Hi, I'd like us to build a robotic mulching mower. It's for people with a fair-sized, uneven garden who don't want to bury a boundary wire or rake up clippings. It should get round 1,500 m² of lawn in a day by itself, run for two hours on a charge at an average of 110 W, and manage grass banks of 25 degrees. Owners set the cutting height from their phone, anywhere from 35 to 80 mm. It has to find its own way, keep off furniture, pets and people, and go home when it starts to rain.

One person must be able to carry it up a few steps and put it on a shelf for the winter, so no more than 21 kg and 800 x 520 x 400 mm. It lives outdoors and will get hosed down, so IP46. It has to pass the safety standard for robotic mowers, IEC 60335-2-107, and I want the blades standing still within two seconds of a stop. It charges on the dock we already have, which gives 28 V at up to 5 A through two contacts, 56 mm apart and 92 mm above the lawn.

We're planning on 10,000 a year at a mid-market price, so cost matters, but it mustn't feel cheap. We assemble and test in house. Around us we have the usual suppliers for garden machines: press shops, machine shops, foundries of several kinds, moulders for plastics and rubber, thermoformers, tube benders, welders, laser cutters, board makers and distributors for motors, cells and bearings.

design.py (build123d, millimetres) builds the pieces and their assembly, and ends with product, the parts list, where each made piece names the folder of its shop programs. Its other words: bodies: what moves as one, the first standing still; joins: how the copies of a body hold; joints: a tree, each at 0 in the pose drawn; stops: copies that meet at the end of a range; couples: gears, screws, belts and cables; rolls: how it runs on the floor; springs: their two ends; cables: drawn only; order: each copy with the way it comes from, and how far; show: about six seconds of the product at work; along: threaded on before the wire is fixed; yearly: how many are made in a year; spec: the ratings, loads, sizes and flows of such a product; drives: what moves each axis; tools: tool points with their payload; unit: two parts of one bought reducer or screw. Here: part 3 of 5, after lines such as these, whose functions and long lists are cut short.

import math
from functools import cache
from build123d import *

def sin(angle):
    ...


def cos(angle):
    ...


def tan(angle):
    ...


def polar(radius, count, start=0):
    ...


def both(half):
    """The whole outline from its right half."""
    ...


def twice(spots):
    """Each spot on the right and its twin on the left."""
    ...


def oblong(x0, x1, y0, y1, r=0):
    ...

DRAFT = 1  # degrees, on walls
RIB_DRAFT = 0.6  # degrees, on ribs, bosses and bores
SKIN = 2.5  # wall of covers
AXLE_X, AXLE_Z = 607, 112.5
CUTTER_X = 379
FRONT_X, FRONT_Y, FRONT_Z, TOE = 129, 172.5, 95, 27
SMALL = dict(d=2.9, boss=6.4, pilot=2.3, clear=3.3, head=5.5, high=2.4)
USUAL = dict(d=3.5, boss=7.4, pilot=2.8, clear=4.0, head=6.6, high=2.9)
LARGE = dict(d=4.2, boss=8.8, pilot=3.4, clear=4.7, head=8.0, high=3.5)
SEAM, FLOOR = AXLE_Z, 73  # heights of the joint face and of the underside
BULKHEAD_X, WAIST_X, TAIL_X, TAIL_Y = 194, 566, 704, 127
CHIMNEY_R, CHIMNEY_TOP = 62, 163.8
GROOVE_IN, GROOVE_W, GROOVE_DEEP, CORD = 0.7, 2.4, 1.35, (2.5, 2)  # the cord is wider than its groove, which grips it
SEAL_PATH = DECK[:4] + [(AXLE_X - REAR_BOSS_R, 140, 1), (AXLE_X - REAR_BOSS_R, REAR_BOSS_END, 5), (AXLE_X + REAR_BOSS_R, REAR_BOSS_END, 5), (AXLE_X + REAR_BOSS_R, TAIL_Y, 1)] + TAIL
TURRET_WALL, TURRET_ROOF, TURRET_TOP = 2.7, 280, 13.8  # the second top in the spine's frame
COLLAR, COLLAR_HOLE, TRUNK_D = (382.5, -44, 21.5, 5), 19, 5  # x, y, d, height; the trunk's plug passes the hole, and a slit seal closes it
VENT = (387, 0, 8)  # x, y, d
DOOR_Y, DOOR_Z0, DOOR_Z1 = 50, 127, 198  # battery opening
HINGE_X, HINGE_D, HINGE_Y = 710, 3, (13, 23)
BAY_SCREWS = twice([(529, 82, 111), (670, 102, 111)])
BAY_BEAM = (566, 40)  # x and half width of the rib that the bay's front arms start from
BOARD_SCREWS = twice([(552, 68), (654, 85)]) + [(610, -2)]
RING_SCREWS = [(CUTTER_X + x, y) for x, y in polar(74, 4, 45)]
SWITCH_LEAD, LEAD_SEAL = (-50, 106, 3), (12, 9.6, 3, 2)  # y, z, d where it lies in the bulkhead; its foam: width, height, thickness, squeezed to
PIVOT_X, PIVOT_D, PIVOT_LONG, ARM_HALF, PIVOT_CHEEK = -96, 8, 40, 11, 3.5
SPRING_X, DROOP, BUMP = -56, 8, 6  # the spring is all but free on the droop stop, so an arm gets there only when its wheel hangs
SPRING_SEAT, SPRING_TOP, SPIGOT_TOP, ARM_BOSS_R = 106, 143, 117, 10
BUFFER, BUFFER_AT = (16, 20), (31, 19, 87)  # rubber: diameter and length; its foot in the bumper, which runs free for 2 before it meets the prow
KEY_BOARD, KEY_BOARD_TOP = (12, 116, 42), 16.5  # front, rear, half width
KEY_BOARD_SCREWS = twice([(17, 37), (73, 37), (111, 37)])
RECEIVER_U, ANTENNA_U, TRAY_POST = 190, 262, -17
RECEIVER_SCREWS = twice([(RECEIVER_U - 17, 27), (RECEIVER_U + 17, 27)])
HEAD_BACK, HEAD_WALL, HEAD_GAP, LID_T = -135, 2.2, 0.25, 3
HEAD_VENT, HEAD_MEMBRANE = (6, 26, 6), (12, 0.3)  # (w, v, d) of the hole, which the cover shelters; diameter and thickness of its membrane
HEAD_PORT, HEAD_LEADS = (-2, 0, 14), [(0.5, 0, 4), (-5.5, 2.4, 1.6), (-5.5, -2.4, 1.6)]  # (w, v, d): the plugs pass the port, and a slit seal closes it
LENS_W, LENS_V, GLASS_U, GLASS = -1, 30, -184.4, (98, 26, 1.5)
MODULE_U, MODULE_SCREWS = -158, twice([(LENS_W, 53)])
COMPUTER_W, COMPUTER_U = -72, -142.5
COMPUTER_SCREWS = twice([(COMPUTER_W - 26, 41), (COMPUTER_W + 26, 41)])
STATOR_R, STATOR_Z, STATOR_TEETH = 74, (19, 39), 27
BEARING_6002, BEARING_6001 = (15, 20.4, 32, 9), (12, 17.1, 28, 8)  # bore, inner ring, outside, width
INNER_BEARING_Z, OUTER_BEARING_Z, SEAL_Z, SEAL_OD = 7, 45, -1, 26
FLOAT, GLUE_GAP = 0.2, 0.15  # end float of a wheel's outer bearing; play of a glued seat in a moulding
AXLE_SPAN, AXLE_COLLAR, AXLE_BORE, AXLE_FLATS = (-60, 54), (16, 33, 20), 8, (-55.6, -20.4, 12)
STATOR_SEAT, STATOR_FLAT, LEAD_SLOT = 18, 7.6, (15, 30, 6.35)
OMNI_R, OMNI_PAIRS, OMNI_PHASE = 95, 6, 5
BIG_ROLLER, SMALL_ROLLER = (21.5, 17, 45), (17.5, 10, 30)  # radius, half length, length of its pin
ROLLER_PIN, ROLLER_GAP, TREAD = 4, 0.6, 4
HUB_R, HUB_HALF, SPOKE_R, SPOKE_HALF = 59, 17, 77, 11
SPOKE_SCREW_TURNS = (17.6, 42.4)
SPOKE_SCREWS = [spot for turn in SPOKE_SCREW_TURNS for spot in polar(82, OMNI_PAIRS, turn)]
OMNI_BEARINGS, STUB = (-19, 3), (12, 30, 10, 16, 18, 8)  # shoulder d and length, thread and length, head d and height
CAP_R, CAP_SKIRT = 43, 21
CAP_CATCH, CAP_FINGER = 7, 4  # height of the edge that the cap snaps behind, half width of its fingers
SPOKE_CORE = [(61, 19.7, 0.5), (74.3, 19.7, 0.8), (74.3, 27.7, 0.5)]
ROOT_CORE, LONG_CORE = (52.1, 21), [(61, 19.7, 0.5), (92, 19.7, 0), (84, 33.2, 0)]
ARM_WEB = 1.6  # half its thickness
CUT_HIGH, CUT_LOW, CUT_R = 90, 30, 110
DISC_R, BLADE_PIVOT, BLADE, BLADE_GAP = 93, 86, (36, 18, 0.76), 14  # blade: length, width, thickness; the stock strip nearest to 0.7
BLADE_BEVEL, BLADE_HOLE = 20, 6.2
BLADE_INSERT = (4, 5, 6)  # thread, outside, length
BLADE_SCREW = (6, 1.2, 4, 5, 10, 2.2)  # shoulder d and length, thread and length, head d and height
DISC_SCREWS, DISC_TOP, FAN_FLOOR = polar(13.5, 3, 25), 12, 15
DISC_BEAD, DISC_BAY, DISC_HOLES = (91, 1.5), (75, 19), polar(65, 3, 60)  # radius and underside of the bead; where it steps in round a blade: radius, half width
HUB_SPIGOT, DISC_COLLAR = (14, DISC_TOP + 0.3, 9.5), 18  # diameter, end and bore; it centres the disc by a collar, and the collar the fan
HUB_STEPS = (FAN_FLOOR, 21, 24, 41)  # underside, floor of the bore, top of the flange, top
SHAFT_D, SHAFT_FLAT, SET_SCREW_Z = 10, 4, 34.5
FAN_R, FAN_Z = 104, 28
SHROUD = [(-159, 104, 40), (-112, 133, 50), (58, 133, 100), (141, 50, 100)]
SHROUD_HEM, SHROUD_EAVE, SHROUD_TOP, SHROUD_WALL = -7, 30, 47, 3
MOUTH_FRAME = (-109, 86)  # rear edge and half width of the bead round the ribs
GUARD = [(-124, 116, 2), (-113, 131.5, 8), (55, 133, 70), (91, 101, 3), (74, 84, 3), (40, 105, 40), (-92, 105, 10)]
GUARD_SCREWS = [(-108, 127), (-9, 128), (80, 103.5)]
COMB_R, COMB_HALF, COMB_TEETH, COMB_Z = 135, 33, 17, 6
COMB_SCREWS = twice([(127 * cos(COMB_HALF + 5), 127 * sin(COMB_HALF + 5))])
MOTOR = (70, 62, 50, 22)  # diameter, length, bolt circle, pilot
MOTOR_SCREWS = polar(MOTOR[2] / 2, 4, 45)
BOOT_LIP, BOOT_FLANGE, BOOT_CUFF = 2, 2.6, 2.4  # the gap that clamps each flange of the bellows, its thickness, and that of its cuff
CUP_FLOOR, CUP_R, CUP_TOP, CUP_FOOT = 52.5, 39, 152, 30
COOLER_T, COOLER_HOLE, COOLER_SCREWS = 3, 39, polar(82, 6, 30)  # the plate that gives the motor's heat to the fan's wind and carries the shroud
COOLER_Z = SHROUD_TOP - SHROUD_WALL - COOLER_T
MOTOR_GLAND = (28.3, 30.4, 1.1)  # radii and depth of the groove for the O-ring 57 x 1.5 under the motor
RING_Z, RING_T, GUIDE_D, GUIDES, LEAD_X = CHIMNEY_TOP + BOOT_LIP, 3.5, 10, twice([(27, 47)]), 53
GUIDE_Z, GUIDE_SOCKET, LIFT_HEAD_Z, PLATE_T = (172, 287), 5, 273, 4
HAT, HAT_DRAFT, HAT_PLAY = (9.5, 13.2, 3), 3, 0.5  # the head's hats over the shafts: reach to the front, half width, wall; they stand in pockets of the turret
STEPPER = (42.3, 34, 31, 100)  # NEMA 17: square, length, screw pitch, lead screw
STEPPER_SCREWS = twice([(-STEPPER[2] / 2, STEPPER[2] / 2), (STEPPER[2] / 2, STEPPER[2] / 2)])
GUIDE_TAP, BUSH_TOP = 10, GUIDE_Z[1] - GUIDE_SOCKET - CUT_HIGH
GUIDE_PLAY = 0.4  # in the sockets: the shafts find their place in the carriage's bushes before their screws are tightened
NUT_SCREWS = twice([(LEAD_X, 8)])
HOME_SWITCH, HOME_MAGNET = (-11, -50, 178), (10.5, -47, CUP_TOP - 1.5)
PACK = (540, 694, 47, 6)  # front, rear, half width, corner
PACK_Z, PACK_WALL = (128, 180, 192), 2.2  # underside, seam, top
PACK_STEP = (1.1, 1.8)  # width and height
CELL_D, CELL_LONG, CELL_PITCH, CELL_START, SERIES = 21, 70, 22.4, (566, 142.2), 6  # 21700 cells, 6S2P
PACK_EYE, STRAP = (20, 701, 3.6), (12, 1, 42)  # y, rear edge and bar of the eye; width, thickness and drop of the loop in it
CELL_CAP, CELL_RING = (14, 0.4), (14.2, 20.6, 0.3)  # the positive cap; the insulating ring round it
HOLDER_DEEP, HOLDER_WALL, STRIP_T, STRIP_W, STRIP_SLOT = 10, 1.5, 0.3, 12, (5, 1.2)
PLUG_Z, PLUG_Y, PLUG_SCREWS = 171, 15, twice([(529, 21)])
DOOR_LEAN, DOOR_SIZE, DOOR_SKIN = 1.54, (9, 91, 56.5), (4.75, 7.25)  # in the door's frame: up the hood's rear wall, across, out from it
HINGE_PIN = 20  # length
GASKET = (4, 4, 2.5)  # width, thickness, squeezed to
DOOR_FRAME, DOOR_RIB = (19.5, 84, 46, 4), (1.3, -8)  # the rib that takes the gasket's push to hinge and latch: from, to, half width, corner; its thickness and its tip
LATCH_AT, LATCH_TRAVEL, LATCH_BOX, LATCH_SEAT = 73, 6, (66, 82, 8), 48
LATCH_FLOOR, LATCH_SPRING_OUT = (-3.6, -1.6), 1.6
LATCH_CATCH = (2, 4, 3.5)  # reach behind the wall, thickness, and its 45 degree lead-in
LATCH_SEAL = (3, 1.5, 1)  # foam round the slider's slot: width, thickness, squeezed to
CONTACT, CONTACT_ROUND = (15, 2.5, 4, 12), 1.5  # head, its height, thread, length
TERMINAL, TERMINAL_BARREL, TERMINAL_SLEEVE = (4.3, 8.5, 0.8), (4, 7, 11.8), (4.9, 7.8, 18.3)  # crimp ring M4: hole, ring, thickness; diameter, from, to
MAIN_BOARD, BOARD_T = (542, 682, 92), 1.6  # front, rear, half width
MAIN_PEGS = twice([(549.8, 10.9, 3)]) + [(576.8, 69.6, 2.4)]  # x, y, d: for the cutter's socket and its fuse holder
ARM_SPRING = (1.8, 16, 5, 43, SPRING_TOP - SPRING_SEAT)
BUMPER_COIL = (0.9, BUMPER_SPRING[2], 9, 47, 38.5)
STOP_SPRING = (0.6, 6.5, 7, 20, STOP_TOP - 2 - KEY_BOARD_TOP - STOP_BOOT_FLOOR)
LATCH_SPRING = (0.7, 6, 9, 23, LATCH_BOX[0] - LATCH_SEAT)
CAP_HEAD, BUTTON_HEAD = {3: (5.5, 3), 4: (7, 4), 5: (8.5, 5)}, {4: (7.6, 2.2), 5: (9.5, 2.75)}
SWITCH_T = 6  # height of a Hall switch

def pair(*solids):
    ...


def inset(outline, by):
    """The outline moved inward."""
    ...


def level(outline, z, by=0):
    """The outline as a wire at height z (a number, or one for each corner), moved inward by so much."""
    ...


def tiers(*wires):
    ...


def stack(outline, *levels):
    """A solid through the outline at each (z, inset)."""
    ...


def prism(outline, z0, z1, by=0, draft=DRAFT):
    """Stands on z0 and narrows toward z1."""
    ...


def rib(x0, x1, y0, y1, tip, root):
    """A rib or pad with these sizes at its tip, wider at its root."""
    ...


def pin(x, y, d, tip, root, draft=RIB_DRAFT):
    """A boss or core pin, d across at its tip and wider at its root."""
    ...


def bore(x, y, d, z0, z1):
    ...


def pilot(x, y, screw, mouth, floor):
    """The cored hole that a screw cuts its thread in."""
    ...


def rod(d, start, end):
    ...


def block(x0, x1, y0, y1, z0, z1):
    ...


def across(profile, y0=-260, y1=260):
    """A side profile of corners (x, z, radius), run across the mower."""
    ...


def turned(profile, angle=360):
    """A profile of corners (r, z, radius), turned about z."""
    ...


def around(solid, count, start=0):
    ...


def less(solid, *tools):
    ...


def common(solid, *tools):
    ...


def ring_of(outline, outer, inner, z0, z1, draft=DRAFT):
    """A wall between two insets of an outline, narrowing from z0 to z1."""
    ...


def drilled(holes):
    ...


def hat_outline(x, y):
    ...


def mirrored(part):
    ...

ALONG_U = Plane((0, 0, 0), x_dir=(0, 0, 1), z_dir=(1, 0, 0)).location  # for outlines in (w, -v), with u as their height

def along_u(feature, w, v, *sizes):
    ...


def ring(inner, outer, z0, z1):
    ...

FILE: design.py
def omni_half(core):
    """What both halves of the hub share: hexagon, twelve spokes hollowed by this core, and the seats of the pins."""
    hexagon = [(x, y, 2) for x, y in polar(56.4, OMNI_PAIRS, 30)]
    with BuildPart() as half:
        add(turned([(0, 0), (SPOKE_R + SPOKE_HALF, 0), (SPOKE_R + SPOKE_HALF - 0.2, SPOKE_HALF, 10.4), (SPOKE_R - 8, SPOKE_HALF, 12), (HUB_R + 0.15, 7.5, 0.6), (HUB_R - 0.05, HUB_HALF, 1), (0, HUB_HALF)]))
        pockets = []
        for roller, start in ((BIG_ROLLER, 0), (SMALL_ROLLER, 180 / OMNI_PAIRS)):
            r, long, pin_long = roller
            pocket = prism(oblong(OMNI_R - 2 * r - 1.2, 100, -long - ROLLER_GAP, long + ROLLER_GAP, 1.2), -0.1, HUB_HALF + 1, 0, -RIB_DRAFT)
            seat = rod(ROLLER_PIN, (OMNI_R - r, -pin_long / 2 - 0.15, 0), (OMNI_R - r, pin_long / 2 + 0.15, 0))
            pockets += around(pocket.fuse(seat), OMNI_PAIRS, start)
        pockets += [one for hand in pair(common(core, across([(55, -1), (95, -1), (95, 8.4), (71, 8.4), (55, 2.9)]))) for one in around(hand, OMNI_PAIRS)]
        pockets += [one for x, y in twice([ROOT_CORE]) for one in around(pin(x, y, 2.2, HUB_HALF - 4, -0.1), OMNI_PAIRS)]
        add(pockets, mode=Mode.SUBTRACT)
        add(prism(hexagon, -1, HUB_HALF - 3), mode=Mode.SUBTRACT)
    return half.part


def make_outer_hub():
    _, _, seat, wide = BEARING_6001
    top = OMNI_BEARINGS[1] + wide
    roof = turned([(50, -1), (SPOKE_R + SPOKE_HALF - 2.3, -1), (SPOKE_R + SPOKE_HALF - 2.5, 8.7, 8), (50, 8.7)])
    web = Rot(0, 0, SPOKE_SCREW_TURNS[0]) * rib(82, 90, -1.1, 1.1, -1, 10)
    core = less(common(prism(LONG_CORE, -0.1, 9), roof), pin(*SPOKE_SCREWS[0], 5.4, -1, 10), web)  # hollows a spoke round its screw's boss
    with BuildPart() as hub:
        add(omni_half(core))
        add([pin(0, 0, 2 * CAP_SKIRT + 4.4, CAP_CATCH, HUB_HALF - 2), pin(0, 0, seat + 6, 0, CAP_CATCH + 1)] + around(rib(15, 49.5, -1.1, 1.1, 0, HUB_HALF - 2), OMNI_PAIRS))
        floor = less(block(-30, 30, -30, 30, 0, CAP_CATCH + 2), *pair(rib(-CAP_FINGER - 1, CAP_FINGER + 1, 18, 31, -1, top)))  # with a window for each finger of the cap
        add(less(pin(0, 0, 2 * CAP_SKIRT + 0.2, CAP_CATCH - 0.5, HUB_HALF + 1), floor, pin(0, 0, seat + 6, top, CAP_CATCH)), mode=Mode.SUBTRACT)
        add([bore(0, 0, seat + GLUE_GAP, OMNI_BEARINGS[1] - FLOAT, top + 1), pin(0, 0, seat - 4, -1, top)], mode=Mode.SUBTRACT)
        add([pilot(x, y, SMALL, 0, 7.6) for x, y in SPOKE_SCREWS], mode=Mode.SUBTRACT)
    return hub.part


def make_inner_hub():
    """Drawn like the outer half, and turned over on the wheel."""
    _, _, seat, wide = BEARING_6001
    top = -OMNI_BEARINGS[0]
    with BuildPart() as hub:
        add(omni_half(prism(SPOKE_CORE, -0.1, 9)))
        add([pin(0, 0, seat + 6, top, HUB_HALF - 1), pin(0, 0, seat + 6, 0, HUB_HALF - 1)] + around(rib(15, 49.5, -1.1, 1.1, 0, HUB_HALF - 2), OMNI_PAIRS))
        add(turned([(33.2, HUB_HALF - 1), (36.2, HUB_HALF - 1), (35.8, 31.5), (33.5, 31.5)]))  # collar against grass
        add(turned([(39.6, HUB_HALF - 1), (42, HUB_HALF - 1), (41.8, 24), (39.8, 24)]))
        add([bore(0, 0, seat + GLUE_GAP, top - wide, top + 1), pin(0, 0, seat - 0.4, top - wide - 3, -1), bore(0, 0, seat - 4, 0, top)], mode=Mode.SUBTRACT)
        add([hole for x, y in SPOKE_SCREWS for hole in (pin(x, y, 5.9, 3.5, 12), bore(x, y, SMALL["clear"], -1, 5))], mode=Mode.SUBTRACT)
    return hub.part


def cap_notches():
    """Two slides form the barbs of the cap's fingers."""
    return pair(block(-CAP_FINGER - 0.6, CAP_FINGER + 0.6, CAP_SKIRT - 0.3, CAP_R + 20, CAP_CATCH - 0.05, HUB_HALF))


@cache
def hub_cap_moulding():
    z, r = HUB_HALF, CAP_SKIRT
    outside = [(0, z + 8), (r - 1, z + 8, 1.5), (r, z + 5.2), (r + 4, z + 5.2, 1), (r + 8, z + 2.2, 5), (CAP_R - 8, z + 2.2, 5), (CAP_R - 4, z + 5), (CAP_R - 0.3, z + 5, 1), (CAP_R, z)]
    inside = [(CAP_R - 2, z), (CAP_R - 2.2, z + 2.6), (CAP_R - 4, z + 2.6), (CAP_R - 7, z), (r + 7, z), (r + 3, z + 2.8), (r - 2.4, z + 2.8), (r - 3.2, z + 6), (0, z + 6)]
    skirt = less(turned([(r - 1.7, z + 3), (r, z + 3), (r - 0.1, z - 2.5), (r - 1.5, z - 2.5)]), rib(-CAP_FINGER - 1.5, CAP_FINGER + 1.5, -30, 30, z + 4, 0))
    finger = tiers(*(level(oblong(-half, half, y0, y1), h) for h, half, y0, y1 in (
        (z + 3.5, CAP_FINGER + 0.2, r - 2, r + 0.65), (CAP_CATCH - 0.8, CAP_FINGER, r - 1.8, r + 0.5), (CAP_CATCH - 3, CAP_FINGER - 0.1, r - 1.7, r - 0.6))))
    with BuildPart() as cap:
        add([turned(outside + inside), skirt] + pair(finger))
        add(around(turned([(r + 4.4, z + 5.6), (r + 8, z + 1.6, 4), (CAP_R - 8, z + 1.6, 4), (CAP_R - 4.4, z + 5.6)], 90), 2, 10), mode=Mode.SUBTRACT)
    return cap.part


def make_hub_cap():
    with BuildPart() as cap:
        add(hub_cap_moulding())
        add(cap_notches(), mode=Mode.SUBTRACT)
    return cap.part


def arm_holes():
    """The pivot's bore and the stub axle's thread."""
    return [((PIVOT_X, SEAM - FRONT_Z, ARM_HALF), (0, 0, -1), 10, 2 * ARM_HALF), ((OMNI_BEARINGS[0], 0, 0), (-1, 0, 0), STUB[2], STUB[3] + 2.5)]


@cache
def swing_arm_casting():
    """x outward to the wheel's middle, y up, z along the pivot."""
    up, nose, seat = SEAM - FRONT_Z, OMNI_BEARINGS[0], SPRING_SEAT - FRONT_Z
    beam = [(PIVOT_X + 2, up + 5, 0), (-71, seat - 1, 6), (-47, seat - 1, 1), (-47, -8, 1), (-70, -8, 10), (PIVOT_X - 2, up - 5, 0)]
    pocket = [(PIVOT_X + 11, up - 2.5, 1), (-72, seat - 4.5, 3), (-51, seat - 4.5, 1.5), (-51, -4.5, 1.5), (-69, -4.5, 5), (PIVOT_X + 9, up - 9, 1)]
    eye = turned([(4.6, -ARM_HALF), (7.3, -ARM_HALF), (7.7, 0), (7.3, ARM_HALF), (4.6, ARM_HALF), (4.2, 0)])
    boss = turned([(0, -49), (ARM_BOSS_R - 2, -49), (ARM_BOSS_R, -48), (ARM_BOSS_R, -31), (8.4, nose - 4), (8.2, nose), (0, nose)])
    perch = turned([(0, seat - 3.5), (8.6, seat - 3.5), (8.6, seat - 0.15), (4.7, seat), (4, SPIGOT_TOP - FRONT_Z - 0.15), (0, SPIGOT_TOP - FRONT_Z)])
    with BuildPart() as arm:
        add(less(stack(beam, (-7.4, 0.3), (0, 0), (7.4, 0.3)), bore(PIVOT_X, up, 12, -9, 9)))
        add(Pos(PIVOT_X, up) * eye)
        add(Rot(0, 90, 0) * boss)
        add(Pos(SPRING_X, 0) * Rot(-90, 0, 0) * perch)
        add([prism(pocket, side * 10, side * ARM_WEB, -0.3, 3) for side in (1, -1)], mode=Mode.SUBTRACT)
    return arm.part


def arm_core():
    """A slide forms the face of the boss that the stub axle screws into, and cores it."""
    nose = OMNI_BEARINGS[0]
    return Rot(0, 90, 0) * turned([(0, -45), (2.8, -45), (3.7, nose), (ARM_BOSS_R, nose), (ARM_BOSS_R + 1, 10), (0, 10)])


def make_swing_arm():
    with BuildPart() as arm:
        add(swing_arm_casting())
        add([arm_core()] + drilled(arm_holes()), mode=Mode.SUBTRACT)
    return arm.part


# ---------------------------------------------------------------- cutter and lift


@cache
def cutter_disc_moulding():
    under = [(0, DISC_TOP - 3), (33, DISC_TOP - 3, 3), (43, 2, 3), (76, 2, 20), (DISC_R, 4.5)]
    over = [(DISC_R - 0.1, 8.5), (DISC_R - 2.2, 8.5), (DISC_R - 2.4, 7), (76, 5, 20), (44, 5, 2), (34, DISC_TOP, 5), (0, DISC_TOP)]
    pivots, (bead_r, bead_z), (bay_r, bay_half) = polar(BLADE_PIVOT, 3), DISC_BEAD, DISC_BAY

    def inside_bead(by, lean, z0, z1):
        bay = prism(oblong(bay_r, 110, -bay_half, bay_half, 6), z0 - 0.1, z1 + 0.1, -by, lean)
        return less(turned([(0, z0), (bead_r - by, z0), (bead_r - by + (z1 - z0) * tan(lean), z1), (0, z1)]).rotate(Axis.Z, 90), *around(bay, 3))

    with BuildPart() as disc:
        add(turned(under + over).rotate(Axis.Z, 90))
        add(less(inside_bead(0, 5, bead_z, 4.8), inside_bead(1.6, -5, bead_z - 0.5, 5.3)))
        add(turned([(HUB_SPIGOT[0] / 2, DISC_TOP - 1), (DISC_COLLAR / 2, DISC_TOP - 1), (DISC_COLLAR / 2, FAN_FLOOR - 0.3), (HUB_SPIGOT[0] / 2, FAN_FLOOR - 0.3)]))
        add([pin(x, y, 10.4, BLADE_GAP, 4.8, 1) for x, y in pivots] + [pin(x, y, 10.2, BLADE_SCREW[1], 5.2, 2) for x, y in pivots])
        add([bore(x, y, 4.5, 0, 20) for x, y in DISC_SCREWS] + [bore(x, y, 3, 0, 20) for x, y in DISC_HOLES], mode=Mode.SUBTRACT)
    return disc.part


def blade_seats():
    """The faces that the blades lie on, under the disc and over it; z points away from the disc."""
    return [Rot(0, 0, 120 * k) * Pos(BLADE_PIVOT, 0) * seat for seat in (Pos(0, 0, BLADE_SCREW[1]) * Rot(180, 0, 0), Pos(0, 0, BLADE_GAP)) for k in range(3)]


def make_cutter_disc():
    """It is moulded round its six brass inserts, whose knurls aren't drawn."""
    with BuildPart() as disc:
        add(cutter_disc_moulding())
        add([seat * bore(0, 0, BLADE_INSERT[1], -BLADE_INSERT[2], 1) for seat in blade_seats()], mode=Mode.SUBTRACT)
    return disc.part


def make_blade_insert():
    return make_ring(*BLADE_INSERT[:2], -BLADE_INSERT[2], 0)


def blade_outline():
    long, wide, _ = BLADE
    tip = round(math.sqrt(CUT_R**2 - (wide / 2) ** 2) - BLADE_PIVOT, 1)
    return [(tip - long, -wide / 4, 1), (tip - long + 8, -wide / 2, 1), (tip, -wide / 2, 0.5), (tip, wide / 2, 0.5), (tip - long + 8, wide / 2, 1), (tip - long, wide / 4, 1)]


def make_blade():
    _, wide, thick = BLADE
    run = thick / tan(BLADE_BEVEL)
    with BuildPart() as blade:
        add(prism(blade_outline(), 0, thick, 0, 0))
        for side in (1, -1):  # both long edges cut
            add(Plane.YZ.location * prism([(side * wide / 2, 0, 0), (side * (wide / 2 - 2 * run), 2 * thick, 0), (side * wide / 2, 2 * thick, 0)], -20, 30, 0, 0), mode=Mode.SUBTRACT)
        Hole(BLADE_HOLE / 2)
    return blade.part


def make_fan():
    stations = [(20, 13, 0), (32, 13, 0), (60, 18, 14), (85, 19, 16), (FAN_R, 15, 14)]  # radius, chord, pitch
    ribs = [Pos(r, 0, FAN_Z) * Rot(pitch, 0, 0) * Plane.YZ.location * level([(-c / 2, 0, 0), (0.9 - c / 2, -1.5, 0), (c / 2 - 0.9, -1.5, 0), (c / 2, 0, 0), (c / 2 - 0.9, 1.5, 0), (0.9 - c / 2, 1.5, 0)], 0) for r, c, pitch in stations]
    with BuildPart() as fan:
        add([turned([(0, DISC_TOP), (22, DISC_TOP), (22.6, FAN_Z), (22.5, FAN_Z + 2), (0, FAN_Z + 2)])] + around(tiers(*ribs), 2, 87))
        add(pin(0, 0, 38.4, FAN_FLOOR, FAN_Z + 3, 1), mode=Mode.SUBTRACT)
        add([bore(0, 0, DISC_COLLAR + 0.2, 0, 20)] + [bore(x, y, 4.5, 0, 20) for x, y in DISC_SCREWS], mode=Mode.SUBTRACT)
    return fan.part


def hub_profile():
    under, _, flange, top = HUB_STEPS
    return [(18.5, under), (18.9, under + 0.4), (18.9, flange - 0.4), (18.5, flange), (11, flange), (11, top - 0.5), (10.5, top)]


def spigot_profile():
    r, end = (HUB_SPIGOT[0] - 0.1) / 2, HUB_SPIGOT[1]
    return [(r - 0.3, end), (r, end + 0.3), (r, HUB_STEPS[0])]


def hub_holes():
    return [((x, y, HUB_STEPS[0]), (0, 0, 1), 4, HUB_STEPS[2] - HUB_STEPS[0]) for x, y in DISC_SCREWS] + [((0, 11, SET_SCREW_Z), (0, -1, 0), 5, 8)]


def make_cutter_hub():
    under, floor, _, top = HUB_STEPS
    with BuildPart() as hub:
        add(turned([(2.25, under), (HUB_SPIGOT[2] / 2, under), (HUB_SPIGOT[2] / 2, HUB_SPIGOT[1])] + spigot_profile() + hub_profile() + [(SHAFT_D / 2 + 0.5, top), (SHAFT_D / 2, top - 0.5), (SHAFT_D / 2, floor), (2.25, floor)]))
        add(drilled(hub_holes()), mode=Mode.SUBTRACT)
    return hub.part


def shroud_body(wall):
    return stack(both(SHROUD), (SHROUD_HEM - bool(wall), wall), (SHROUD_EAVE - wall / 2, 1 + wall), (SHROUD_TOP - wall, 14 + wall / 2))


def make_shroud():
    roof = SHROUD_TOP - SHROUD_WALL
    bosses = [pin(x, y, USUAL["boss"], SHROUD_HEM, SHROUD_TOP) for x, y in twice(GUARD_SCREWS)] + [pin(x, y, USUAL["boss"], COMB_Z + 3, SHROUD_TOP) for x, y in COMB_SCREWS]
    ribs = [rib(-160, -120 + y * y / 700, side * y - 1, side * y + 1, 14, SHROUD_TOP) for y in (12, 35, 58, 80) for side in (1, -1)]
    ribs.append(ring_of(oblong(-170, MOUTH_FRAME[0], -MOUTH_FRAME[1], MOUTH_FRAME[1], 8), -0.3, 1.9, SHROUD_TOP, roof - 2, 3))
    with BuildPart() as shroud:
        add([shroud_body(0)] + [pin(x, y, USUAL["boss"], roof + 12, SHROUD_TOP - 1) for x, y in COOLER_SCREWS])
        add(less(shroud_body(SHROUD_WALL), *bosses, *ribs), mode=Mode.SUBTRACT)
        add(prism(oblong(-170, -125, -94, 94), SHROUD_HEM - 1, 13, 0, 20), mode=Mode.SUBTRACT)  # the grass comes in here
        add(prism(oblong(95, 160, -71, 71), SHROUD_HEM - 1, SHROUD_EAVE + 3), mode=Mode.SUBTRACT)  # and leaves through the comb
        add([pilot(x, y, USUAL, SHROUD_HEM, SHROUD_HEM + 11) for x, y in twice(GUARD_SCREWS)] + [pilot(x, y, USUAL, COMB_Z + 3, COMB_Z + 14) for x, y in COMB_SCREWS], mode=Mode.SUBTRACT)
        add([pin(x, y, 4, z + 13, SHROUD_TOP + 1) for x, y, z in [(x, y, SHROUD_HEM) for x, y in twice(GUARD_SCREWS)] + [(x, y, COMB_Z + 3) for x, y in COMB_SCREWS]], mode=Mode.SUBTRACT)  # cores the bosses
        add([bore(0, 0, 2 * (CUP_FOOT + BOOT_CUFF) + 0.1, roof - 1, SHROUD_TOP + 1)] + [pilot(x, y, USUAL, roof, roof + 10.2) for x, y in COOLER_SCREWS], mode=Mode.SUBTRACT)
    return shroud.part


def cooler_holes():
    return [(0, 0, COOLER_HOLE)] + [(x, y, 4.5) for x, y in MOTOR_SCREWS] + [(x, y, USUAL["clear"]) for x, y in COOLER_SCREWS]


def make_cooling_plate():
    with BuildPart() as plate:
        with BuildSketch():
            Circle(DISC_R)
            for x, y, d in cooler_holes():
                with Locations((x, y)):
                    Circle(d / 2, mode=Mode.SUBTRACT)
        extrude(amount=COOLER_T)
    return plate.part


@cache
def make_right_guard():
    with BuildPart() as guard:
        add(prism(GUARD, SHROUD_HEM, SHROUD_HEM - 3))
        slots = [oblong(x - 3, x + 3, 110, 123 if x < 45 else 118, 1.5) for x in (-88, -74, -60, -46, -32, -18, 2, 16, 30, 44)]
        add([prism(slot, SHROUD_HEM + 0.1, SHROUD_HEM - 4, 0, -DRAFT) for slot in slots], mode=Mode.SUBTRACT)
        add([bore(x, y, USUAL["clear"], -10, 0) for x, y in GUARD_SCREWS], mode=Mode.SUBTRACT)
    return guard.part


def make_left_guard():
    return mirrored(make_right_guard())


def make_comb():
    reach, step = COMB_HALF + 8, 2 * (COMB_HALF - 4) / (COMB_TEETH - 1)
    bar = turned([(COMB_R - 13, COMB_Z), (COMB_R - 3.5, COMB_Z), (COMB_R - 3.55, COMB_Z + 3), (COMB_R - 12.95, COMB_Z + 3)], 2 * reach)
    slat = tiers(level(oblong(COMB_R - 12, COMB_R - 4, -1.2, 1.2), COMB_Z + 2), level(oblong(COMB_R - 11, COMB_R - 5.5, -0.8, 0.8), SHROUD_EAVE + 1))
    tooth = tiers(level(oblong(COMB_R - 10, COMB_R - 4, -1.3, 1.3), COMB_Z + 1), level(oblong(COMB_R - 7.5, COMB_R - 5, -0.8, 0.8), -19))
    with BuildPart() as comb:
        add(bar.rotate(Axis.Z, -reach))
        add([one.rotate(Axis.Z, (k - (COMB_TEETH - 1) / 2) * step) for k in range(COMB_TEETH) for one in (slat, tooth)])
        add([bore(x, y, USUAL["clear"], 0, 12) for x, y in COMB_SCREWS], mode=Mode.SUBTRACT)
    return comb.part


def boot_line():
    """(r, z) along the middle of the bellows' wall, from the carriage up to the chimney."""
    low, high = SHROUD_TOP + BOOT_LIP / 2, CHIMNEY_TOP - CUT_HIGH + BOOT_LIP / 2
    folds = [(58 if k % 2 == 0 else 44, low + (high - low) * (k + 1) / 6.6) for k in range(6)]
    return [(CUP_FOOT + 2, low), (43, low)] + folds + [(58, high), (CHIMNEY_R + 2, high)]


def make_bellows():
    """Each thick flange has a cuff behind its clamp: inside the shroud's roof, and round the chimney."""
    line, half, rim = boot_line(), BOOT_FLANGE / 2, CHIMNEY_R + 4
    low, high = line[0][1], line[-1][1]
    with BuildPart() as boot:
        with BuildSketch(Plane.XZ):
            with BuildLine():
                Polyline(*line)
                offset(amount=0.5, side=Side.BOTH, kind=Kind.ARC)
            make_face()
        revolve(axis=Axis.Z)
        add(turned([(CUP_FOOT, low + half), (CUP_FOOT, low - 3.5), (CUP_FOOT + BOOT_CUFF, low - 3.5), (CUP_FOOT + BOOT_CUFF, low - half), (40, low - half), (40, low + half)]))
        add(turned([(60, high + half), (60, high - half), (rim, high - half), (rim, high - 4), (rim + BOOT_CUFF, high - 4), (rim + BOOT_CUFF, high + half)]))
    return boot.part


def bush_seats():
    return [((x, y, BUSH_TOP), (0, 0, -1), GUIDE_D + 2, BUSH_TOP - CUP_TOP + PLATE_T) for x, y in GUIDES]

@cache
def carriage_casting():
    """The motor's face lies on the cup's floor, whose foot leads its heat down to the cooling plate."""
    low, ear, foot, (guide_x, guide_y) = SHROUD_TOP + BOOT_LIP, CUP_TOP - PLATE_T, COOLER_Z + COOLER_T, GUIDES[0]
    plate = both([(0, 30, 0), (8, guide_y + 10.5, 6), (guide_x + 11, guide_y + 10.5, 8), (LEAD_X + 9, 13, 6)])
    gusset = Plane((guide_x, guide_y, 0), x_dir=(LEAD_X - guide_x, 9 - guide_y), z_dir=(0, 0, 1)).location * tiers(level(oblong(5, 42, -1.7, 1.7), CUP_TOP - 1), level(oblong(6, 12, -1, 1), CUP_TOP + 13))
    with BuildPart() as cup:
        add([pin(0, 0, 2 * CUP_R - 1.4, low, CUP_TOP, RIB_DRAFT), pin(0, 0, 2 * CUP_FOOT - 0.6, foot, low + 1, 3)])
        add([prism(plate, CUP_TOP, ear, 0, 3), block(guide_x - 13, guide_x + 5, guide_y + 9, guide_y + 10.7, CUP_TOP - 2.5, CUP_TOP)])  # the plate, and a flat for the gate
        add([pin(x, y, 16.6, BUSH_TOP, CUP_TOP - 1, 0.8) for x, y in GUIDES] + [pin(x, y * 1.1, 7, CUP_TOP + 5, CUP_TOP - 1, 3) for x, y in NUT_SCREWS] + pair(gusset))
        add([pin(0, 0, MOTOR[0] + 0.6, CUP_FLOOR, CUP_TOP + 1, DRAFT), pin(0, 0, COOLER_HOLE + 1, low, foot - 1, 5)], mode=Mode.SUBTRACT)
        add([pin(x, y, GUIDE_D - 0.9, BUSH_TOP + 0.1, ear - 0.1, 1.5) for x, y in GUIDES], mode=Mode.SUBTRACT)
        add(prism(oblong(LEAD_X - 5.2, LEAD_X + 20, -5.2, 5.2, 5), ear - 0.1, CUP_TOP + 6, 0, -2), mode=Mode.SUBTRACT)  # the lead screw's nut slides in here
        add([pin(x, y, 2.3, CUP_TOP + 3, ear - 0.1, 1.5) for x, y in NUT_SCREWS], mode=Mode.SUBTRACT)
        add([pin(0, 0, MOTOR[3] + 0.1, CUP_FLOOR + 0.1, low - 1, 3)] + [pin(x, y, 4.5, CUP_FLOOR + 0.1, foot - 1, 2) for x, y in MOTOR_SCREWS], mode=Mode.SUBTRACT)
        add(turned([corner[:2] for corner in oblong(*MOTOR_GLAND[:2], CUP_FLOOR - MOTOR_GLAND[2], CUP_FLOOR + 1)]), mode=Mode.SUBTRACT)
        add(pin(*HOME_MAGNET[:2], 6 + GLUE_GAP, HOME_MAGNET[2], CUP_TOP + 1, 3), mode=Mode.SUBTRACT)
    return cup.part


def make_carriage():
    with BuildPart() as cup:
        add(carriage_casting())
        add(drilled(bush_seats()), mode=Mode.SUBTRACT)
    return cup.part


def make_lift_ring():
    top, crest, edge, (switch_x, switch_y, switch_z) = RING_Z + RING_T, GUIDE_Z[0] + GUIDE_SOCKET, CHIMNEY_R + 7.5, HOME_SWITCH
    ears, guide_y = [(x - CUTTER_X, y) for x, y in RING_SCREWS], GUIDES[0][1]
    chord = math.sqrt((edge - 2) ** 2 - guide_y**2)
    with BuildPart() as base:
        add(turned([(CUP_R + 1.5, RING_Z), (edge, RING_Z), (edge - 0.6, crest - 0.5), (edge - 3, crest - 0.5), (edge - 3.5, top), (CUP_R + 1.8, top)]))
        add([pin(x, y, 16, top, RING_Z, 3) for x, y in ears] + pair(prism(oblong(-chord, chord, guide_y - 1.7, guide_y + 1.7), top - 1, crest - 1, 0, 3)))
        add([pin(x, y, 16, crest, top - 1, 3) for x, y in GUIDES] + [pin(switch_x, switch_y, SMALL["boss"], switch_z, top - 1, 3)])
        add(prism(oblong(edge - 2.5, edge + 0.2, -8, 8), RING_Z, RING_Z + 2.5, 0, 0))  # a flat for the gate
        add([pin(switch_x, switch_y, 2.3, top, switch_z + 0.1, 1.5)] + [pin(x, y, USUAL["clear"], RING_Z - 0.1, top + 0.1, 3) for x, y in ears], mode=Mode.SUBTRACT)
        add([hole for x, y in GUIDES for hole in (pin(x, y, GUIDE_D + GUIDE_PLAY, GUIDE_Z[0], crest + 1, 3), bore(x, y, 5.5, 160, 190), pin(x, y, 10.2, GUIDE_Z[0] - 3, RING_Z - 1, 5))], mode=Mode.SUBTRACT)
    return base.part


def make_lift_head():
    """Its hats are open to the front, so that it slides on over the carriage's bushes."""
    (guide_x, guide_y), (front, half, wall) = GUIDES[0], HAT
    under, socket, top, reach = LIFT_HEAD_Z - PLATE_T, GUIDE_Z[1] - GUIDE_SOCKET + 1, GUIDE_Z[1] + 3, guide_y - half + wall / 2
    plate = both([(guide_x - front + 1.5, reach, 0), (guide_x + half - 4, reach, 0), (guide_x + half + 2, 24, 4), (LEAD_X + 22, 22, 4)])
    lean = (top - 2 - under) * tan(HAT_DRAFT)
    with BuildPart() as head:
        add([prism(plate, under, LIFT_HEAD_Z), rib(guide_x - 1.2, guide_x + 1.2, -reach, reach, under - 5, under + 1)])
        add([stack(hat_outline(x, y), (under, 0), (top - 2, lean), (top, lean + 1.5)) for x, y in GUIDES])
        add([prism(oblong(x - 20, x + half - wall, y - half + wall, y + half - wall, 3), under - 0.1, top - PLATE_T, 0, 2) for x, y in GUIDES], mode=Mode.SUBTRACT)
        add([pin(x, y, 15.5, socket, top - PLATE_T + 1) for x, y in GUIDES])
        add([hole for x, y in GUIDES for hole in (bore(x, y, GUIDE_D + GUIDE_PLAY, socket - 1, GUIDE_Z[1]), bore(x, y, 5.5, socket, top + 1))], mode=Mode.SUBTRACT)
        add([bore(LEAD_X, 0, 22.2, 260, 280)] + [bore(LEAD_X + x, y, 3.4, 260, 280) for x, y in STEPPER_SCREWS], mode=Mode.SUBTRACT)
    return head.part


def make_guide_shaft():
    r, long = GUIDE_D / 2, GUIDE_Z[1] - GUIDE_Z[0]
    with BuildPart() as shaft:
        add(turned([(0, 0), (r - 0.5, 0), (r - 0.02, 0.48), (r - 0.02, long - 0.48), (r - 0.5, long), (0, long)]))
        add([bore(0, 0, 5, 0, GUIDE_TAP), bore(0, 0, 5, long - GUIDE_TAP, long)], mode=Mode.SUBTRACT)
    return shaft.part


# ---------------------------------------------------------------- battery, door and boards

DOOR = Plane((TAIL_X, 0, SEAM), x_dir=(-sin(DOOR_LEAN), 0, cos(DOOR_LEAN)), z_dir=(cos(DOOR_LEAN), 0, sin(DOOR_LEAN))).location


def pack_outline():
    front, rear, half, corner = PACK
    return oblong(front, rear, -half, half, corner)


def make_battery_bay():
    (front, rear, half, _), floor, (*foot, joint), (rear_x, rear_y, _) = PACK, PACK_Z[0], BAY_SCREWS[0], BAY_SCREWS[2]
    arm, reach = Plane(Vector(*foot), x_dir=Vector(*BAY_BEAM) - Vector(*foot), z_dir=(0, 0, 1)).location, math.dist(foot, BAY_BEAM)
    with BuildPart() as bay:
        add([prism(oblong(front - 8, rear + 3, -half - 3.2, half + 3.2, 2), floor - 3, floor + 20), prism(oblong(front - 17, front + 1, -33, 33), floor, PLUG_Z)])
        add(across([(front - 3, floor - 4), (front - 3.55, PLUG_Z - SKIN), (front - 20, PLUG_Z - SKIN), (front - 20, floor - 4)]), mode=Mode.SUBTRACT)  # leaves the plug's shelf
        add(rib(front - 0.5, rear + 20, -half - 0.1, half + 0.1, floor, PLUG_Z + 1), mode=Mode.SUBTRACT)
        add(rib(front + 2, rear + 20, -12, 12, floor - 0.6, floor + 1), mode=Mode.SUBTRACT)  # clears the pack's sprue mark
        add([prism(oblong(rear_x - 6, rear_x + 6, -rear_y - 6, rear_y + 6, 5), floor - 3, floor - 0.3)] + pair(arm * prism(oblong(-6, reach, -6, 6, 5), floor - 3, floor - 0.3)))
        add([rib(x - 1, x + 1, -y, y, joint + 4, floor - 2) for x, y in (BAY_BEAM, (rear_x, rear_y))] + pair(arm * rib(0, reach + 1, -1, 1, joint + 4, floor - 2)))
        add([pin(x, y, USUAL["boss"], z, floor - 2) for x, y, z in BAY_SCREWS])
        add([pin(x, y, SMALL["boss"], PLUG_Z - 10, PLUG_Z - 1) for x, y in PLUG_SCREWS])
        add([pilot(x, y, USUAL, z, floor - 2.5) for x, y, z in BAY_SCREWS] + [pilot(x, y, SMALL, PLUG_Z, PLUG_Z - 8.2) for x, y in PLUG_SCREWS], mode=Mode.SUBTRACT)
    return bay.part


def make_battery_case():
    under, seam, _ = PACK_Z
    with BuildPart() as case:
        add(prism(pack_outline(), seam, under))
        add(prism(pack_outline(), seam + 1, under + PACK_WALL, PACK_WALL), mode=Mode.SUBTRACT)
        add(ring_of(pack_outline(), -1, PACK_STEP[0] + 0.1, seam + 1, seam - PACK_STEP[1]), mode=Mode.SUBTRACT)  # step that locates the lid
        add(rib(PACK[0] - 1, PACK[0] + 4, -PLUG_Y - 0.05, PLUG_Y + 0.05, PLUG_Z, seam + 1), mode=Mode.SUBTRACT)  # notch for the socket
    return case.part


def make_battery_lid():
    _, seam, top = PACK_Z
    hem, (eye_y, eye_x, bar), half = seam - PACK_STEP[1] + 0.2, PACK_EYE, STRAP[0] / 2 + 0.5
    with BuildPart() as lid:
        add(stack(pack_outline(), (hem, 0), (top - 1.5, 0.2), (top, 1.7)))
        add(prism(oblong(PACK[1] - 2, eye_x, eye_y - half - bar, eye_y + half + bar, 1.5), hem, hem + PACK_WALL))  # eye for the strap that it is pulled out by
        add(block(eye_x - bar - 2, eye_x - bar, eye_y - half, eye_y + half, hem - 1, seam + 1), mode=Mode.SUBTRACT)
        add([prism(pack_outline(), seam - 1, top - PACK_WALL, PACK_WALL), prism(pack_outline(), seam, hem - 1, PACK_STEP[0], -DRAFT)], mode=Mode.SUBTRACT)
        add(rib(PACK[0] - 1, PACK[0] + 3, -PLUG_Y - 0.05, PLUG_Y + 0.05, seam, hem - 1), mode=Mode.SUBTRACT)
    return lid.part


def cell_spots():
    """(along, up) from the middle of the block of cells."""
    return [((k - (SERIES - 1) / 2) * CELL_PITCH, row * CELL_PITCH / 2) for k in range(SERIES) for row in (-1, 1)]


def make_cell_holder():
    edge = (CELL_PITCH + CELL_D) / 2 + HOLDER_WALL
    reach = edge + (SERIES - 2) / 2 * CELL_PITCH
    between = [(k - (SERIES - 2) / 2) * CELL_PITCH for k in range(SERIES - 1)]
    cores = [(x, 0, 7.4) for x in between] + twice([(x, edge - 3.6, 4) for x in between]) + [(x, 0, 4) for x in (3.6 - reach, reach - 3.6)]
    with BuildPart() as holder:
        add(prism(oblong(-reach, reach, -edge, edge, 10), 0, HOLDER_DEEP, 0, RIB_DRAFT))
        add([pin(x, y, d, -0.1, HOLDER_DEEP + 0.1) for x, y, d in cores + [(x, y, CELL_D + 0.2) for x, y in cell_spots()]], mode=Mode.SUBTRACT)
    return holder.part


def strip_slots(columns):
    """One slot over each cell, between its two weld spots."""
    return [((k - (columns - 1) / 2) * CELL_PITCH, row * CELL_PITCH / 2) for k in range(columns) for row in (-1, 1)]


def strip_outline(columns):
    x, y = ((columns - 1) * CELL_PITCH + STRIP_W) / 2, (CELL_PITCH + STRIP_W) / 2
    return oblong(-x, x, -y, y, 2)


def cell_strip(columns):
    with BuildPart() as strip:
        with BuildSketch():
            add(Face(level(strip_outline(columns), 0)))
            with Locations(*strip_slots(columns)):
                SlotCenterToCenter(*STRIP_SLOT, rotation=90, mode=Mode.SUBTRACT)
        extrude(amount=STRIP_T)
    return strip.part


def make_bridge_strip():
    return cell_strip(2)


def make_end_strip():
    return cell_strip(1)


def gasket_outline():
    return oblong(DOOR_Z0 - SEAM - 0.5, DOOR_Z1 - SEAM + 0.5, -DOOR_Y - 0.5, DOOR_Y + 0.5, 5.5)


def make_door_gasket():
    with BuildPart() as gasket:
        add(ring_of(gasket_outline(), -GASKET[0], 0, 0, GASKET[1], 0))
    return gasket.part


def latch_slot():
    return oblong(LATCH_AT - LATCH_TRAVEL - 3.6, LATCH_AT + 3.6, -3.85, 3.85)


def make_latch_seal():
    with BuildPart() as seal:
        add(ring_of(latch_slot(), -LATCH_SEAL[0], 0, 0, LATCH_SEAL[1], 0))
    return seal.part


def door_hinge():
    return (DOOR.inverse() * Pos(HINGE_X, 0, SEAM)).position


def door_holes():
    """For the hinge pins, whose grooves grip in a plain drilled hole."""
    hinge, tab = door_hinge(), HINGE_Y[0] - 0.3
    return [((hinge.X, side * tab, hinge.Z), (0, -side, 0), HINGE_D, HINGE_PIN + tab - HINGE_Y[1] + 1) for side in (1, -1)]


@cache
def battery_door_moulding():
    (low, high, half), (inner, outer), hinge = DOOR_SIZE, DOOR_SKIN, door_hinge()
    outline, tab = oblong(low, high, -half, half, 8), HINGE_Y[0] - 0.3
    (start, end, side, corner), (thick, tip) = DOOR_FRAME, DOOR_RIB
    frame = ring_of(oblong(start, end, -side, side, corner), 0, thick, tip, inner + 1, -RIB_DRAFT)
    with BuildPart() as door:
        add(stack(outline, (GASKET[2], 0.1), (hinge.Z, 0), (outer, 1)))
        add(prism(gasket_outline(), GASKET[2] - 1, inner, -1.2, 3), mode=Mode.SUBTRACT)
        add(stack(oblong(hinge.X, low + 6, 1 - tab, tab - 1), (hinge.Z - 2.6, 0.1), (hinge.Z, 0), (outer, 0.1)))
        add(rod(6, (hinge.X, -tab, hinge.Z), (hinge.X, tab, hinge.Z)))
        add(less(frame, rib(LATCH_AT, high, -LATCH_BOX[2], LATCH_BOX[2], LATCH_FLOOR[0] + 0.3, tip - 1)))  # notched for the catch
        add(pair(rib(30, 45, 29, 31, -9, inner + 1)))  # these hold the battery in
        add(pair(rib(LATCH_SEAT - 1, LATCH_SEAT + 10, 3.4, 5, LATCH_FLOOR[1] + 0.3, inner + 1)) + [rib(LATCH_SEAT - 1.6, LATCH_SEAT - 0.05, -5, 5, LATCH_FLOOR[1] + 0.3, inner + 1)])
        add(prism(latch_slot(), inner - 1, outer + 1, 0, 0), mode=Mode.SUBTRACT)
    return door.part


def make_battery_door():
    with BuildPart() as door:
        add(battery_door_moulding())
        add(drilled(door_holes()), mode=Mode.SUBTRACT)
    return door.part


def make_latch_slider():
    face = DOOR_SKIN[1] + LATCH_SEAL[2]
    with BuildPart() as slider:
        add(stack(oblong(LATCH_AT - 13, LATCH_AT + 13, -18, 18, 4), (face, 0), (face + 1.4, 0.05), (face + 2.2, 0.8)))
        add([prism(oblong(LATCH_AT + k - 0.9, LATCH_AT + k + 0.9, -13, 13), face + 2, face + 3.6, 0, 8) for k in (-5, 0, 5)])
        add(rib(LATCH_AT - 3.5, LATCH_AT + 3.5, -3.5, 3.5, LATCH_FLOOR[1], face + 1))
        add(pair(rib(LATCH_AT - 10, LATCH_AT + 10, 12, 14, DOOR_SKIN[1], face + 1)))  # runners: they take the gasket's push, and the foam only seals
        add(pilot(LATCH_AT, 0, SMALL, LATCH_FLOOR[1], face), mode=Mode.SUBTRACT)
    return slider.part


def make_latch_bolt():
    (low, high, half), (under, floor), (reach, thick, lead) = LATCH_BOX, LATCH_FLOOR, LATCH_CATCH
    tip, back = DOOR_Z1 - SEAM + reach, under - thick
    with BuildPart() as bolt:
        add(prism(oblong(low, high, -half, half, 1), under, DOOR_SKIN[0] - 0.1, 0, RIB_DRAFT))
        add(prism(oblong(low - 12, low + 1, -5, 5), under, floor))  # roof over the spring
        add(less(prism(oblong(high - 5, tip, 1 - half, half - 1), under, back), across([(tip + 1, back + lead + 1), (tip - lead - 1, back - 1), (tip + 1, back - 1)])))  # the catch, with its lead-in
        add(rib(LATCH_AT - 3.6, LATCH_AT + 3.6 + 2, -5, 5, floor, DOOR_SKIN[0]), mode=Mode.SUBTRACT)
        add(bore(LATCH_AT, 0, SMALL["clear"], under - 1, 0), mode=Mode.SUBTRACT)
    return bolt.part


def make_charge_contact():
    head, high, thread, long = CONTACT
    with BuildPart() as stud:
        add(turned([(0, -long), (thread / 2, -long), (thread / 2, 0), (head / 2, 0), (head / 2, high, CONTACT_ROUND), (0, high)]))
    return stud.part


def circuit_board(front, rear, half, holes):
    with BuildPart() as board:
        with BuildSketch():
            with Locations(((front + rear) / 2, 0)):
                RectangleRounded(rear - front, 2 * half, 3)
            for x, y, d in holes:
                with Locations((x, y)):
                    Circle(d / 2, mode=Mode.SUBTRACT)
        extrude(amount=BOARD_T)
    return board.part


def main_board_holes():
    return [(x, y, 3.2) for x, y in BOARD_SCREWS]


def key_board_holes():
    return [(u, v, 3.2) for u, v in KEY_BOARD_SCREWS]


def make_main_board():
    return circuit_board(*MAIN_BOARD, main_board_holes() + MAIN_PEGS)


def make_key_board():
    return circuit_board(*KEY_BOARD, key_board_holes())


# ---------------------------------------------------------------- springs, standard parts and bought units


def solid_piece(*solids, without=()):
    with BuildPart() as piece:
        add(list(solids))
        if without:
            add(list(without), mode=Mode.SUBTRACT)
    return piece.part


def coil(spring):
    wire, outer, _, _, fitted = spring
    return ring(outer - 2 * wire, outer, 0, fitted)


def make_arm_spring():
    return coil(ARM_SPRING)


def make_bumper_spring():
    return coil(BUMPER_COIL)


def make_stop_spring():
    return coil(STOP_SPRING)


def make_latch_spring():
    return coil(LATCH_SPRING)


def spacer_size():
    """Bore, outside and length of the sleeve between a front wheel's bearings."""
    return 12.1, 15.5, OMNI_BEARINGS[1] - OMNI_BEARINGS[0] - BEARING_6001[3]


def make_bearing_spacer():
    inner, outer, long = spacer_size()
    return ring(inner, outer, 0, long)


def socket(across_flats, top, deep):
    return prism([(x, y, 0) for x, y in polar(across_flats / 2 / cos(30), 6)], top + 1, top - deep, 0, 0)


@cache
def make_tapping_screw(d, long):
    head, high = next((s["head"], s["high"]) for s in (SMALL, USUAL, LARGE) if s["d"] == d)
    cross = [block(-a * d, a * d, -b * d, b * d, high / 2, high + 1) for a, b in ((0.42, 0.12), (0.12, 0.42))]
    return solid_piece(turned([(0, -long), (0.1 * d, -long), (d / 2, 0.8 * d - long), (d / 2, 0), (head / 2, 0), (head / 2, high, 0.4 * high), (0, high)]), without=cross)


@cache
def make_socket_screw(d, long, button=False):
    head, high = (BUTTON_HEAD if button else CAP_HEAD)[d]
    crown = [(head / 2, 0.15 * high), (0.45 * head, 0.4 * high), (0.21 * head, high)] if button else [(head / 2, 0.9 * high), (0.45 * head, high)]
    return solid_piece(turned([(0, -long), (d / 2, -long), (d / 2, 0), (head / 2, 0)] + crown + [(0, high)]), without=[socket(0.6 * d if button else 0.8 * d, high, high * 0.55)])


@cache
def make_shoulder_screw(sizes):
    """z = 0 where its shoulder seats."""
    shoulder, long, thread, deep, head, high = sizes
    top = long + high
    return solid_piece(turned([(0, -deep), (thread / 2, -deep), (thread / 2, 0), (shoulder / 2 - 0.015, 0), (shoulder / 2 - 0.015, long), (head / 2, long), (head / 2, top, 0.8), (0, top)]), without=[socket(shoulder / 2, top, high * 0.6)])


def make_set_screw():
    return solid_piece(bore(0, 0, 5, -6, 0), without=[socket(2.5, 0, 2.3)])


def make_nut(thick):
    return solid_piece(prism([(x, y, 0) for x, y in polar(3.5 / cos(30), 6)], 0, thick, 0, 0), without=[bore(0, 0, 4, -1, 4)])


def terminal_tube(outer, inner, start, end):
    axis = TERMINAL_BARREL[0] / 2
    return less(rod(outer, (start, 0, axis), (end, 0, axis)), rod(inner, (start, 0, axis), (end, 0, axis)))


def make_ring_terminal():
    (hole, eye, thick), (d, start, end) = TERMINAL, TERMINAL_BARREL
    return solid_piece(bore(0, 0, eye, 0, thick), block(0, start + 0.6, -1.7, 1.7, 0, thick), terminal_tube(d, d - 2 * thick, start, end), without=[bore(0, 0, hole, -1, 2)])


def make_terminal_sleeve():
    d, start, end = TERMINAL_SLEEVE
    return solid_piece(terminal_tube(d, TERMINAL_BARREL[0] + 0.06, start, end))


@cache
def make_pin(d, long):
    return solid_piece(turned([(0, 0), (0.4 * d, 0), (d / 2, 0.1 * d), (d / 2, long - 0.1 * d), (0.4 * d, long), (0, long)]))


@cache
def make_ring(inner, outer, z0, z1):
    return ring(inner, outer, z0, z1)


def make_inner_ring(bearing):
    return make_ring(bearing[0], bearing[1], 0, bearing[3])


def make_outer_ring(bearing):
    return make_ring(bearing[1], bearing[2], 0, bearing[3])


@cache
def make_bush(inner, flange):
    """10 long with its flange, whose back is on z = 0."""
    return solid_piece(turned([(inner / 2 + 0.02, -9), (inner / 2 + 1.02, -9), (inner / 2 + 1.02, 0), (flange / 2, 0), (flange / 2, 1), (inner / 2 + 0.02, 1)]))


@cache
def make_o_ring(inner, cord):
    with BuildPart() as o_ring:
        Torus((inner + cord) / 2, cord / 2)
    return o_ring.part


def make_shaft_seal():
    r, outer = BEARING_6002[0] / 2, SEAL_OD / 2
    return solid_piece(turned([(r + 0.6, 0), (outer, 0), (outer, 7), (outer - 1.5, 7), (outer - 1.5, 1.5), (r + 2, 1.5), (r + 2, 5.5), (r + 0.8, 5.5), (r, 4.5)]))


def make_seal_cord(rear):
    """The length ahead of the axles, or the one behind them."""
    middle = GROOVE_IN + GROOVE_W / 2
    loop = ring_of(both(SEAL_PATH), middle - CORD[0] / 2, middle + CORD[0] / 2, SEAM - GROOVE_DEEP, SEAM - GROOVE_DEEP + CORD[1], 0)
    return solid_piece(common(loop, block(AXLE_X + 9.2, 800, -250, 250, 100, 120) if rear else block(0, AXLE_X - 9.2, -250, 250, 100, 120)))


def make_trunk_seal():
    x, y, d, high = COLLAR
    return solid_piece(bore(x, y, d + 1.5, TURRET_ROOF, TURRET_ROOF + high), without=[bore(x, y, TRUNK_D, TURRET_ROOF - 1, TURRET_ROOF + 10)])


def make_head_seal():
    (w, v, d), back = HEAD_PORT, HEAD_BACK + LID_T
    return solid_piece(along_u(bore, w, v, d + 1, back - 5, back), without=[along_u(bore, *lead, back - 6, back + 1) for lead in HEAD_LEADS])


def lead_seal_outline():
    """About the lead: across, and up."""
    wide, high, _, _ = LEAD_SEAL
    top = SEAM - GROOVE_DEEP - SWITCH_LEAD[1]
    return oblong(-wide / 2, wide / 2, top - high, top, 0.5)


def make_lead_seal():
    """The slit from its hole to its edge isn't drawn."""
    return solid_piece(prism(lead_seal_outline(), 0, LEAD_SEAL[2], 0, 0), without=[bore(0, 0, SWITCH_LEAD[2], -1, 5)])


@cache
def make_buffer():
    d, long = BUFFER
    return solid_piece(turned([(0, 0), (d / 2, 0), (d / 2, long, 3), (0, long)]))


def make_pull_strap():
    (y, x, bar), (wide, thick, drop), top = PACK_EYE, STRAP, PACK_Z[1] - PACK_STEP[1] + 0.2 + PACK_WALL
    loop = oblong(x - bar - 0.2, x + 0.2, top - drop, top, 0.2)
    return solid_piece(across(inset(loop, -thick), y - wide / 2, y + wide / 2), without=[across(loop)])


def make_lead_potting():
    """Beds a hub motor's lead in the axle's slot."""
    start, end, wide = LEAD_SLOT
    slot = Plane.ZX.location * prism(oblong(start + 2, end + 1, -wide / 2, wide / 2, wide / 2 - 0.01), AXLE_BORE / 2, 9.4, 0.02, 0)
    return solid_piece(slot, without=[rod(5.5, (0, 0, 19), (0, 12, 27.6))])


def make_vent():
    return solid_piece(bore(*VENT[:2], 19, TURRET_ROOF, TURRET_ROOF + 0.3))


def make_head_vent():
    d, thick = HEAD_MEMBRANE
    return solid_piece(along_u(bore, *HEAD_VENT[:2], d, HEAD_BACK - thick, HEAD_BACK))


@cache
def make_magnet(d=6, thick=3):
    return solid_piece(bore(0, 0, d, 0, thick))


@cache
def make_hall_switch():
    return solid_piece(prism(oblong(-4, 12, -4, 4, 1.5), 0, SWITCH_T, 0, 0), without=[bore(0, 0, 3.2, -1, 7)])


def make_hall_board():
    top = STATOR_Z[0]
    return solid_piece(turned([(47.5, top - 1.6), (53.5, top - 1.6), (53.5, top), (47.5, top)], 60).rotate(Axis.Z, 60))


def make_cutter_motor():
    d, long, _, spigot = MOTOR
    top = CUP_FLOOR + long
    case = turned([(0, CUP_FLOOR - 2), (spigot / 2, CUP_FLOOR - 2), (spigot / 2, CUP_FLOOR), (d / 2, CUP_FLOOR, 1), (d / 2, top, 4), (14, top), (13, top + 3), (0, top + 3)])
    return solid_piece(case, without=[bore(0, 0, SHAFT_D + 0.06, 0, CUP_FLOOR + 20)] + [bore(x, y, 4, CUP_FLOOR - 1, CUP_FLOOR + 10) for x, y in MOTOR_SCREWS])


def make_cutter_shaft():
    end = HUB_STEPS[1]
    return solid_piece(bore(0, 0, SHAFT_D - 0.02, end, CUP_FLOOR + 19.9), without=[block(-6, 6, SHAFT_FLAT, 6, end - 1, HUB_STEPS[3]), bore(0, 0, 4, end - 1, end + 9)])


def stepper_section(z0, z1):
    far, near = STEPPER[0] / 2, STEPPER[0] / 2 - 4.5
    return prism(both([(-far, near, 0), (-near, far, 0), (near, far, 0), (far, near, 0)]), z0, z1, 0, 0)


def make_stepper_caps():
    """NEMA 17 face on z = 0, the lead screw toward +z."""
    plug = block(-8, 8, -STEPPER[0] / 2 - 1, 6 - STEPPER[0] / 2, -31.1, -26.1)
    holes = [bore(0, 0, 8.2, -7, 3), plug] + [bore(x, y, 3, -4.5, 1) for x, y in STEPPER_SCREWS]
    return solid_piece(stepper_section(-STEPPER[1], 0), bore(0, 0, 22, 0, 2), without=holes)


def make_lead_screw():
    return solid_piece(turned([(0, -6.8), (4, -6.8), (4, STEPPER[3] - 0.8), (3.2, STEPPER[3]), (0, STEPPER[3])]))


def make_lead_nut():
    """The flange's back on z = 0."""
    return solid_piece(bore(0, 0, 10.2, -10, 5), bore(0, 0, 22, 0, 3.5), without=[bore(0, 0, 8.1, -11, 6)] + [bore(x, y, 3.5, -1, 4) for x, y in polar(8, 4)])


def make_cell():
    r, end = CELL_CAP[0] / 2, CELL_LONG / 2
    return solid_piece(turned([(0, -end), (CELL_D / 2, -end, 0.6), (CELL_D / 2, end - CELL_CAP[1], 0.6), (r, end - CELL_CAP[1]), (r, end), (0, end)]))


def make_protection_board():
    return solid_piece(block(-55, 55, -33, 33, 0, BOARD_T), block(-10, 48, -24, 24, BOARD_T, 6), block(-50, -44, -12, 12, BOARD_T, 7))


def plug_blades(grow):
    return [block(PACK[0] - 1, PACK[0] + 8 + grow, y - 0.4 - grow, y + 0.4 + grow, PLUG_Z + 2 - grow, PLUG_Z + 7 + grow) for y in (-11, -5, 0, 4, 11)]


def make_battery_socket():
    return solid_piece(block(PACK[0], PACK[0] + 12, -PLUG_Y, PLUG_Y, PLUG_Z, PACK_Z[1]), without=plug_blades(0.25))


def make_battery_plug():
    front = PACK[0] - 16
    return solid_piece(block(front, PACK[0], -PLUG_Y, PLUG_Y, PLUG_Z, PACK_Z[1]), block(front, front + 10, -26, 26, PLUG_Z, PLUG_Z + 2.5), *plug_blades(0), without=[bore(x, y, 3.2, 160, 190) for x, y in PLUG_SCREWS])


def make_stereo_module():
    lenses = [along_u(bore, LENS_W, v, d, MODULE_U, u) for v in (-LENS_V, LENS_V) for d, u in ((18, MODULE_U - 6), (14, GLASS_U + GLASS[2] + 1.5))]
    board = ALONG_U * prism(oblong(LENS_W - 11, LENS_W + 11, -57, 57, 2), MODULE_U, MODULE_U + 2, 0, 0)
    return solid_piece(board, *lenses, without=[along_u(bore, w, v, 3.2, MODULE_U - 1, MODULE_U + 3) for w, v in MODULE_SCREWS])


def make_computer():
    face = COMPUTER_U - BOARD_T
    board = ALONG_U * prism(oblong(COMPUTER_W - 30, COMPUTER_W + 30, -45, 45, 3), COMPUTER_U, face, 0, 0)
    fins = [block(face - 22, face, v - 0.7, v + 0.7, COMPUTER_W - 22, COMPUTER_W + 22) for v in range(-30, 31, 6)]
    return solid_piece(board, block(face - 7, face, -32, 32, COMPUTER_W - 23, COMPUTER_W + 23), *fins, without=[along_u(bore, w, v, 3.2, face - 1, face + 3) for w, v in COMPUTER_SCREWS])


def make_receiver():
    top = TRAY_POST + BOARD_T
    board = prism(oblong(RECEIVER_U - 21, RECEIVER_U + 21, -31, 31, 2), TRAY_POST, top, 0, 0)
    return solid_piece(board, block(RECEIVER_U - 11, RECEIVER_U + 11, -9, 9, top, top + 3), block(RECEIVER_U - 20, RECEIVER_U - 14, -8, 8, top, top + 5), without=[bore(u, v, 3.2, -30, 0) for u, v in RECEIVER_SCREWS])
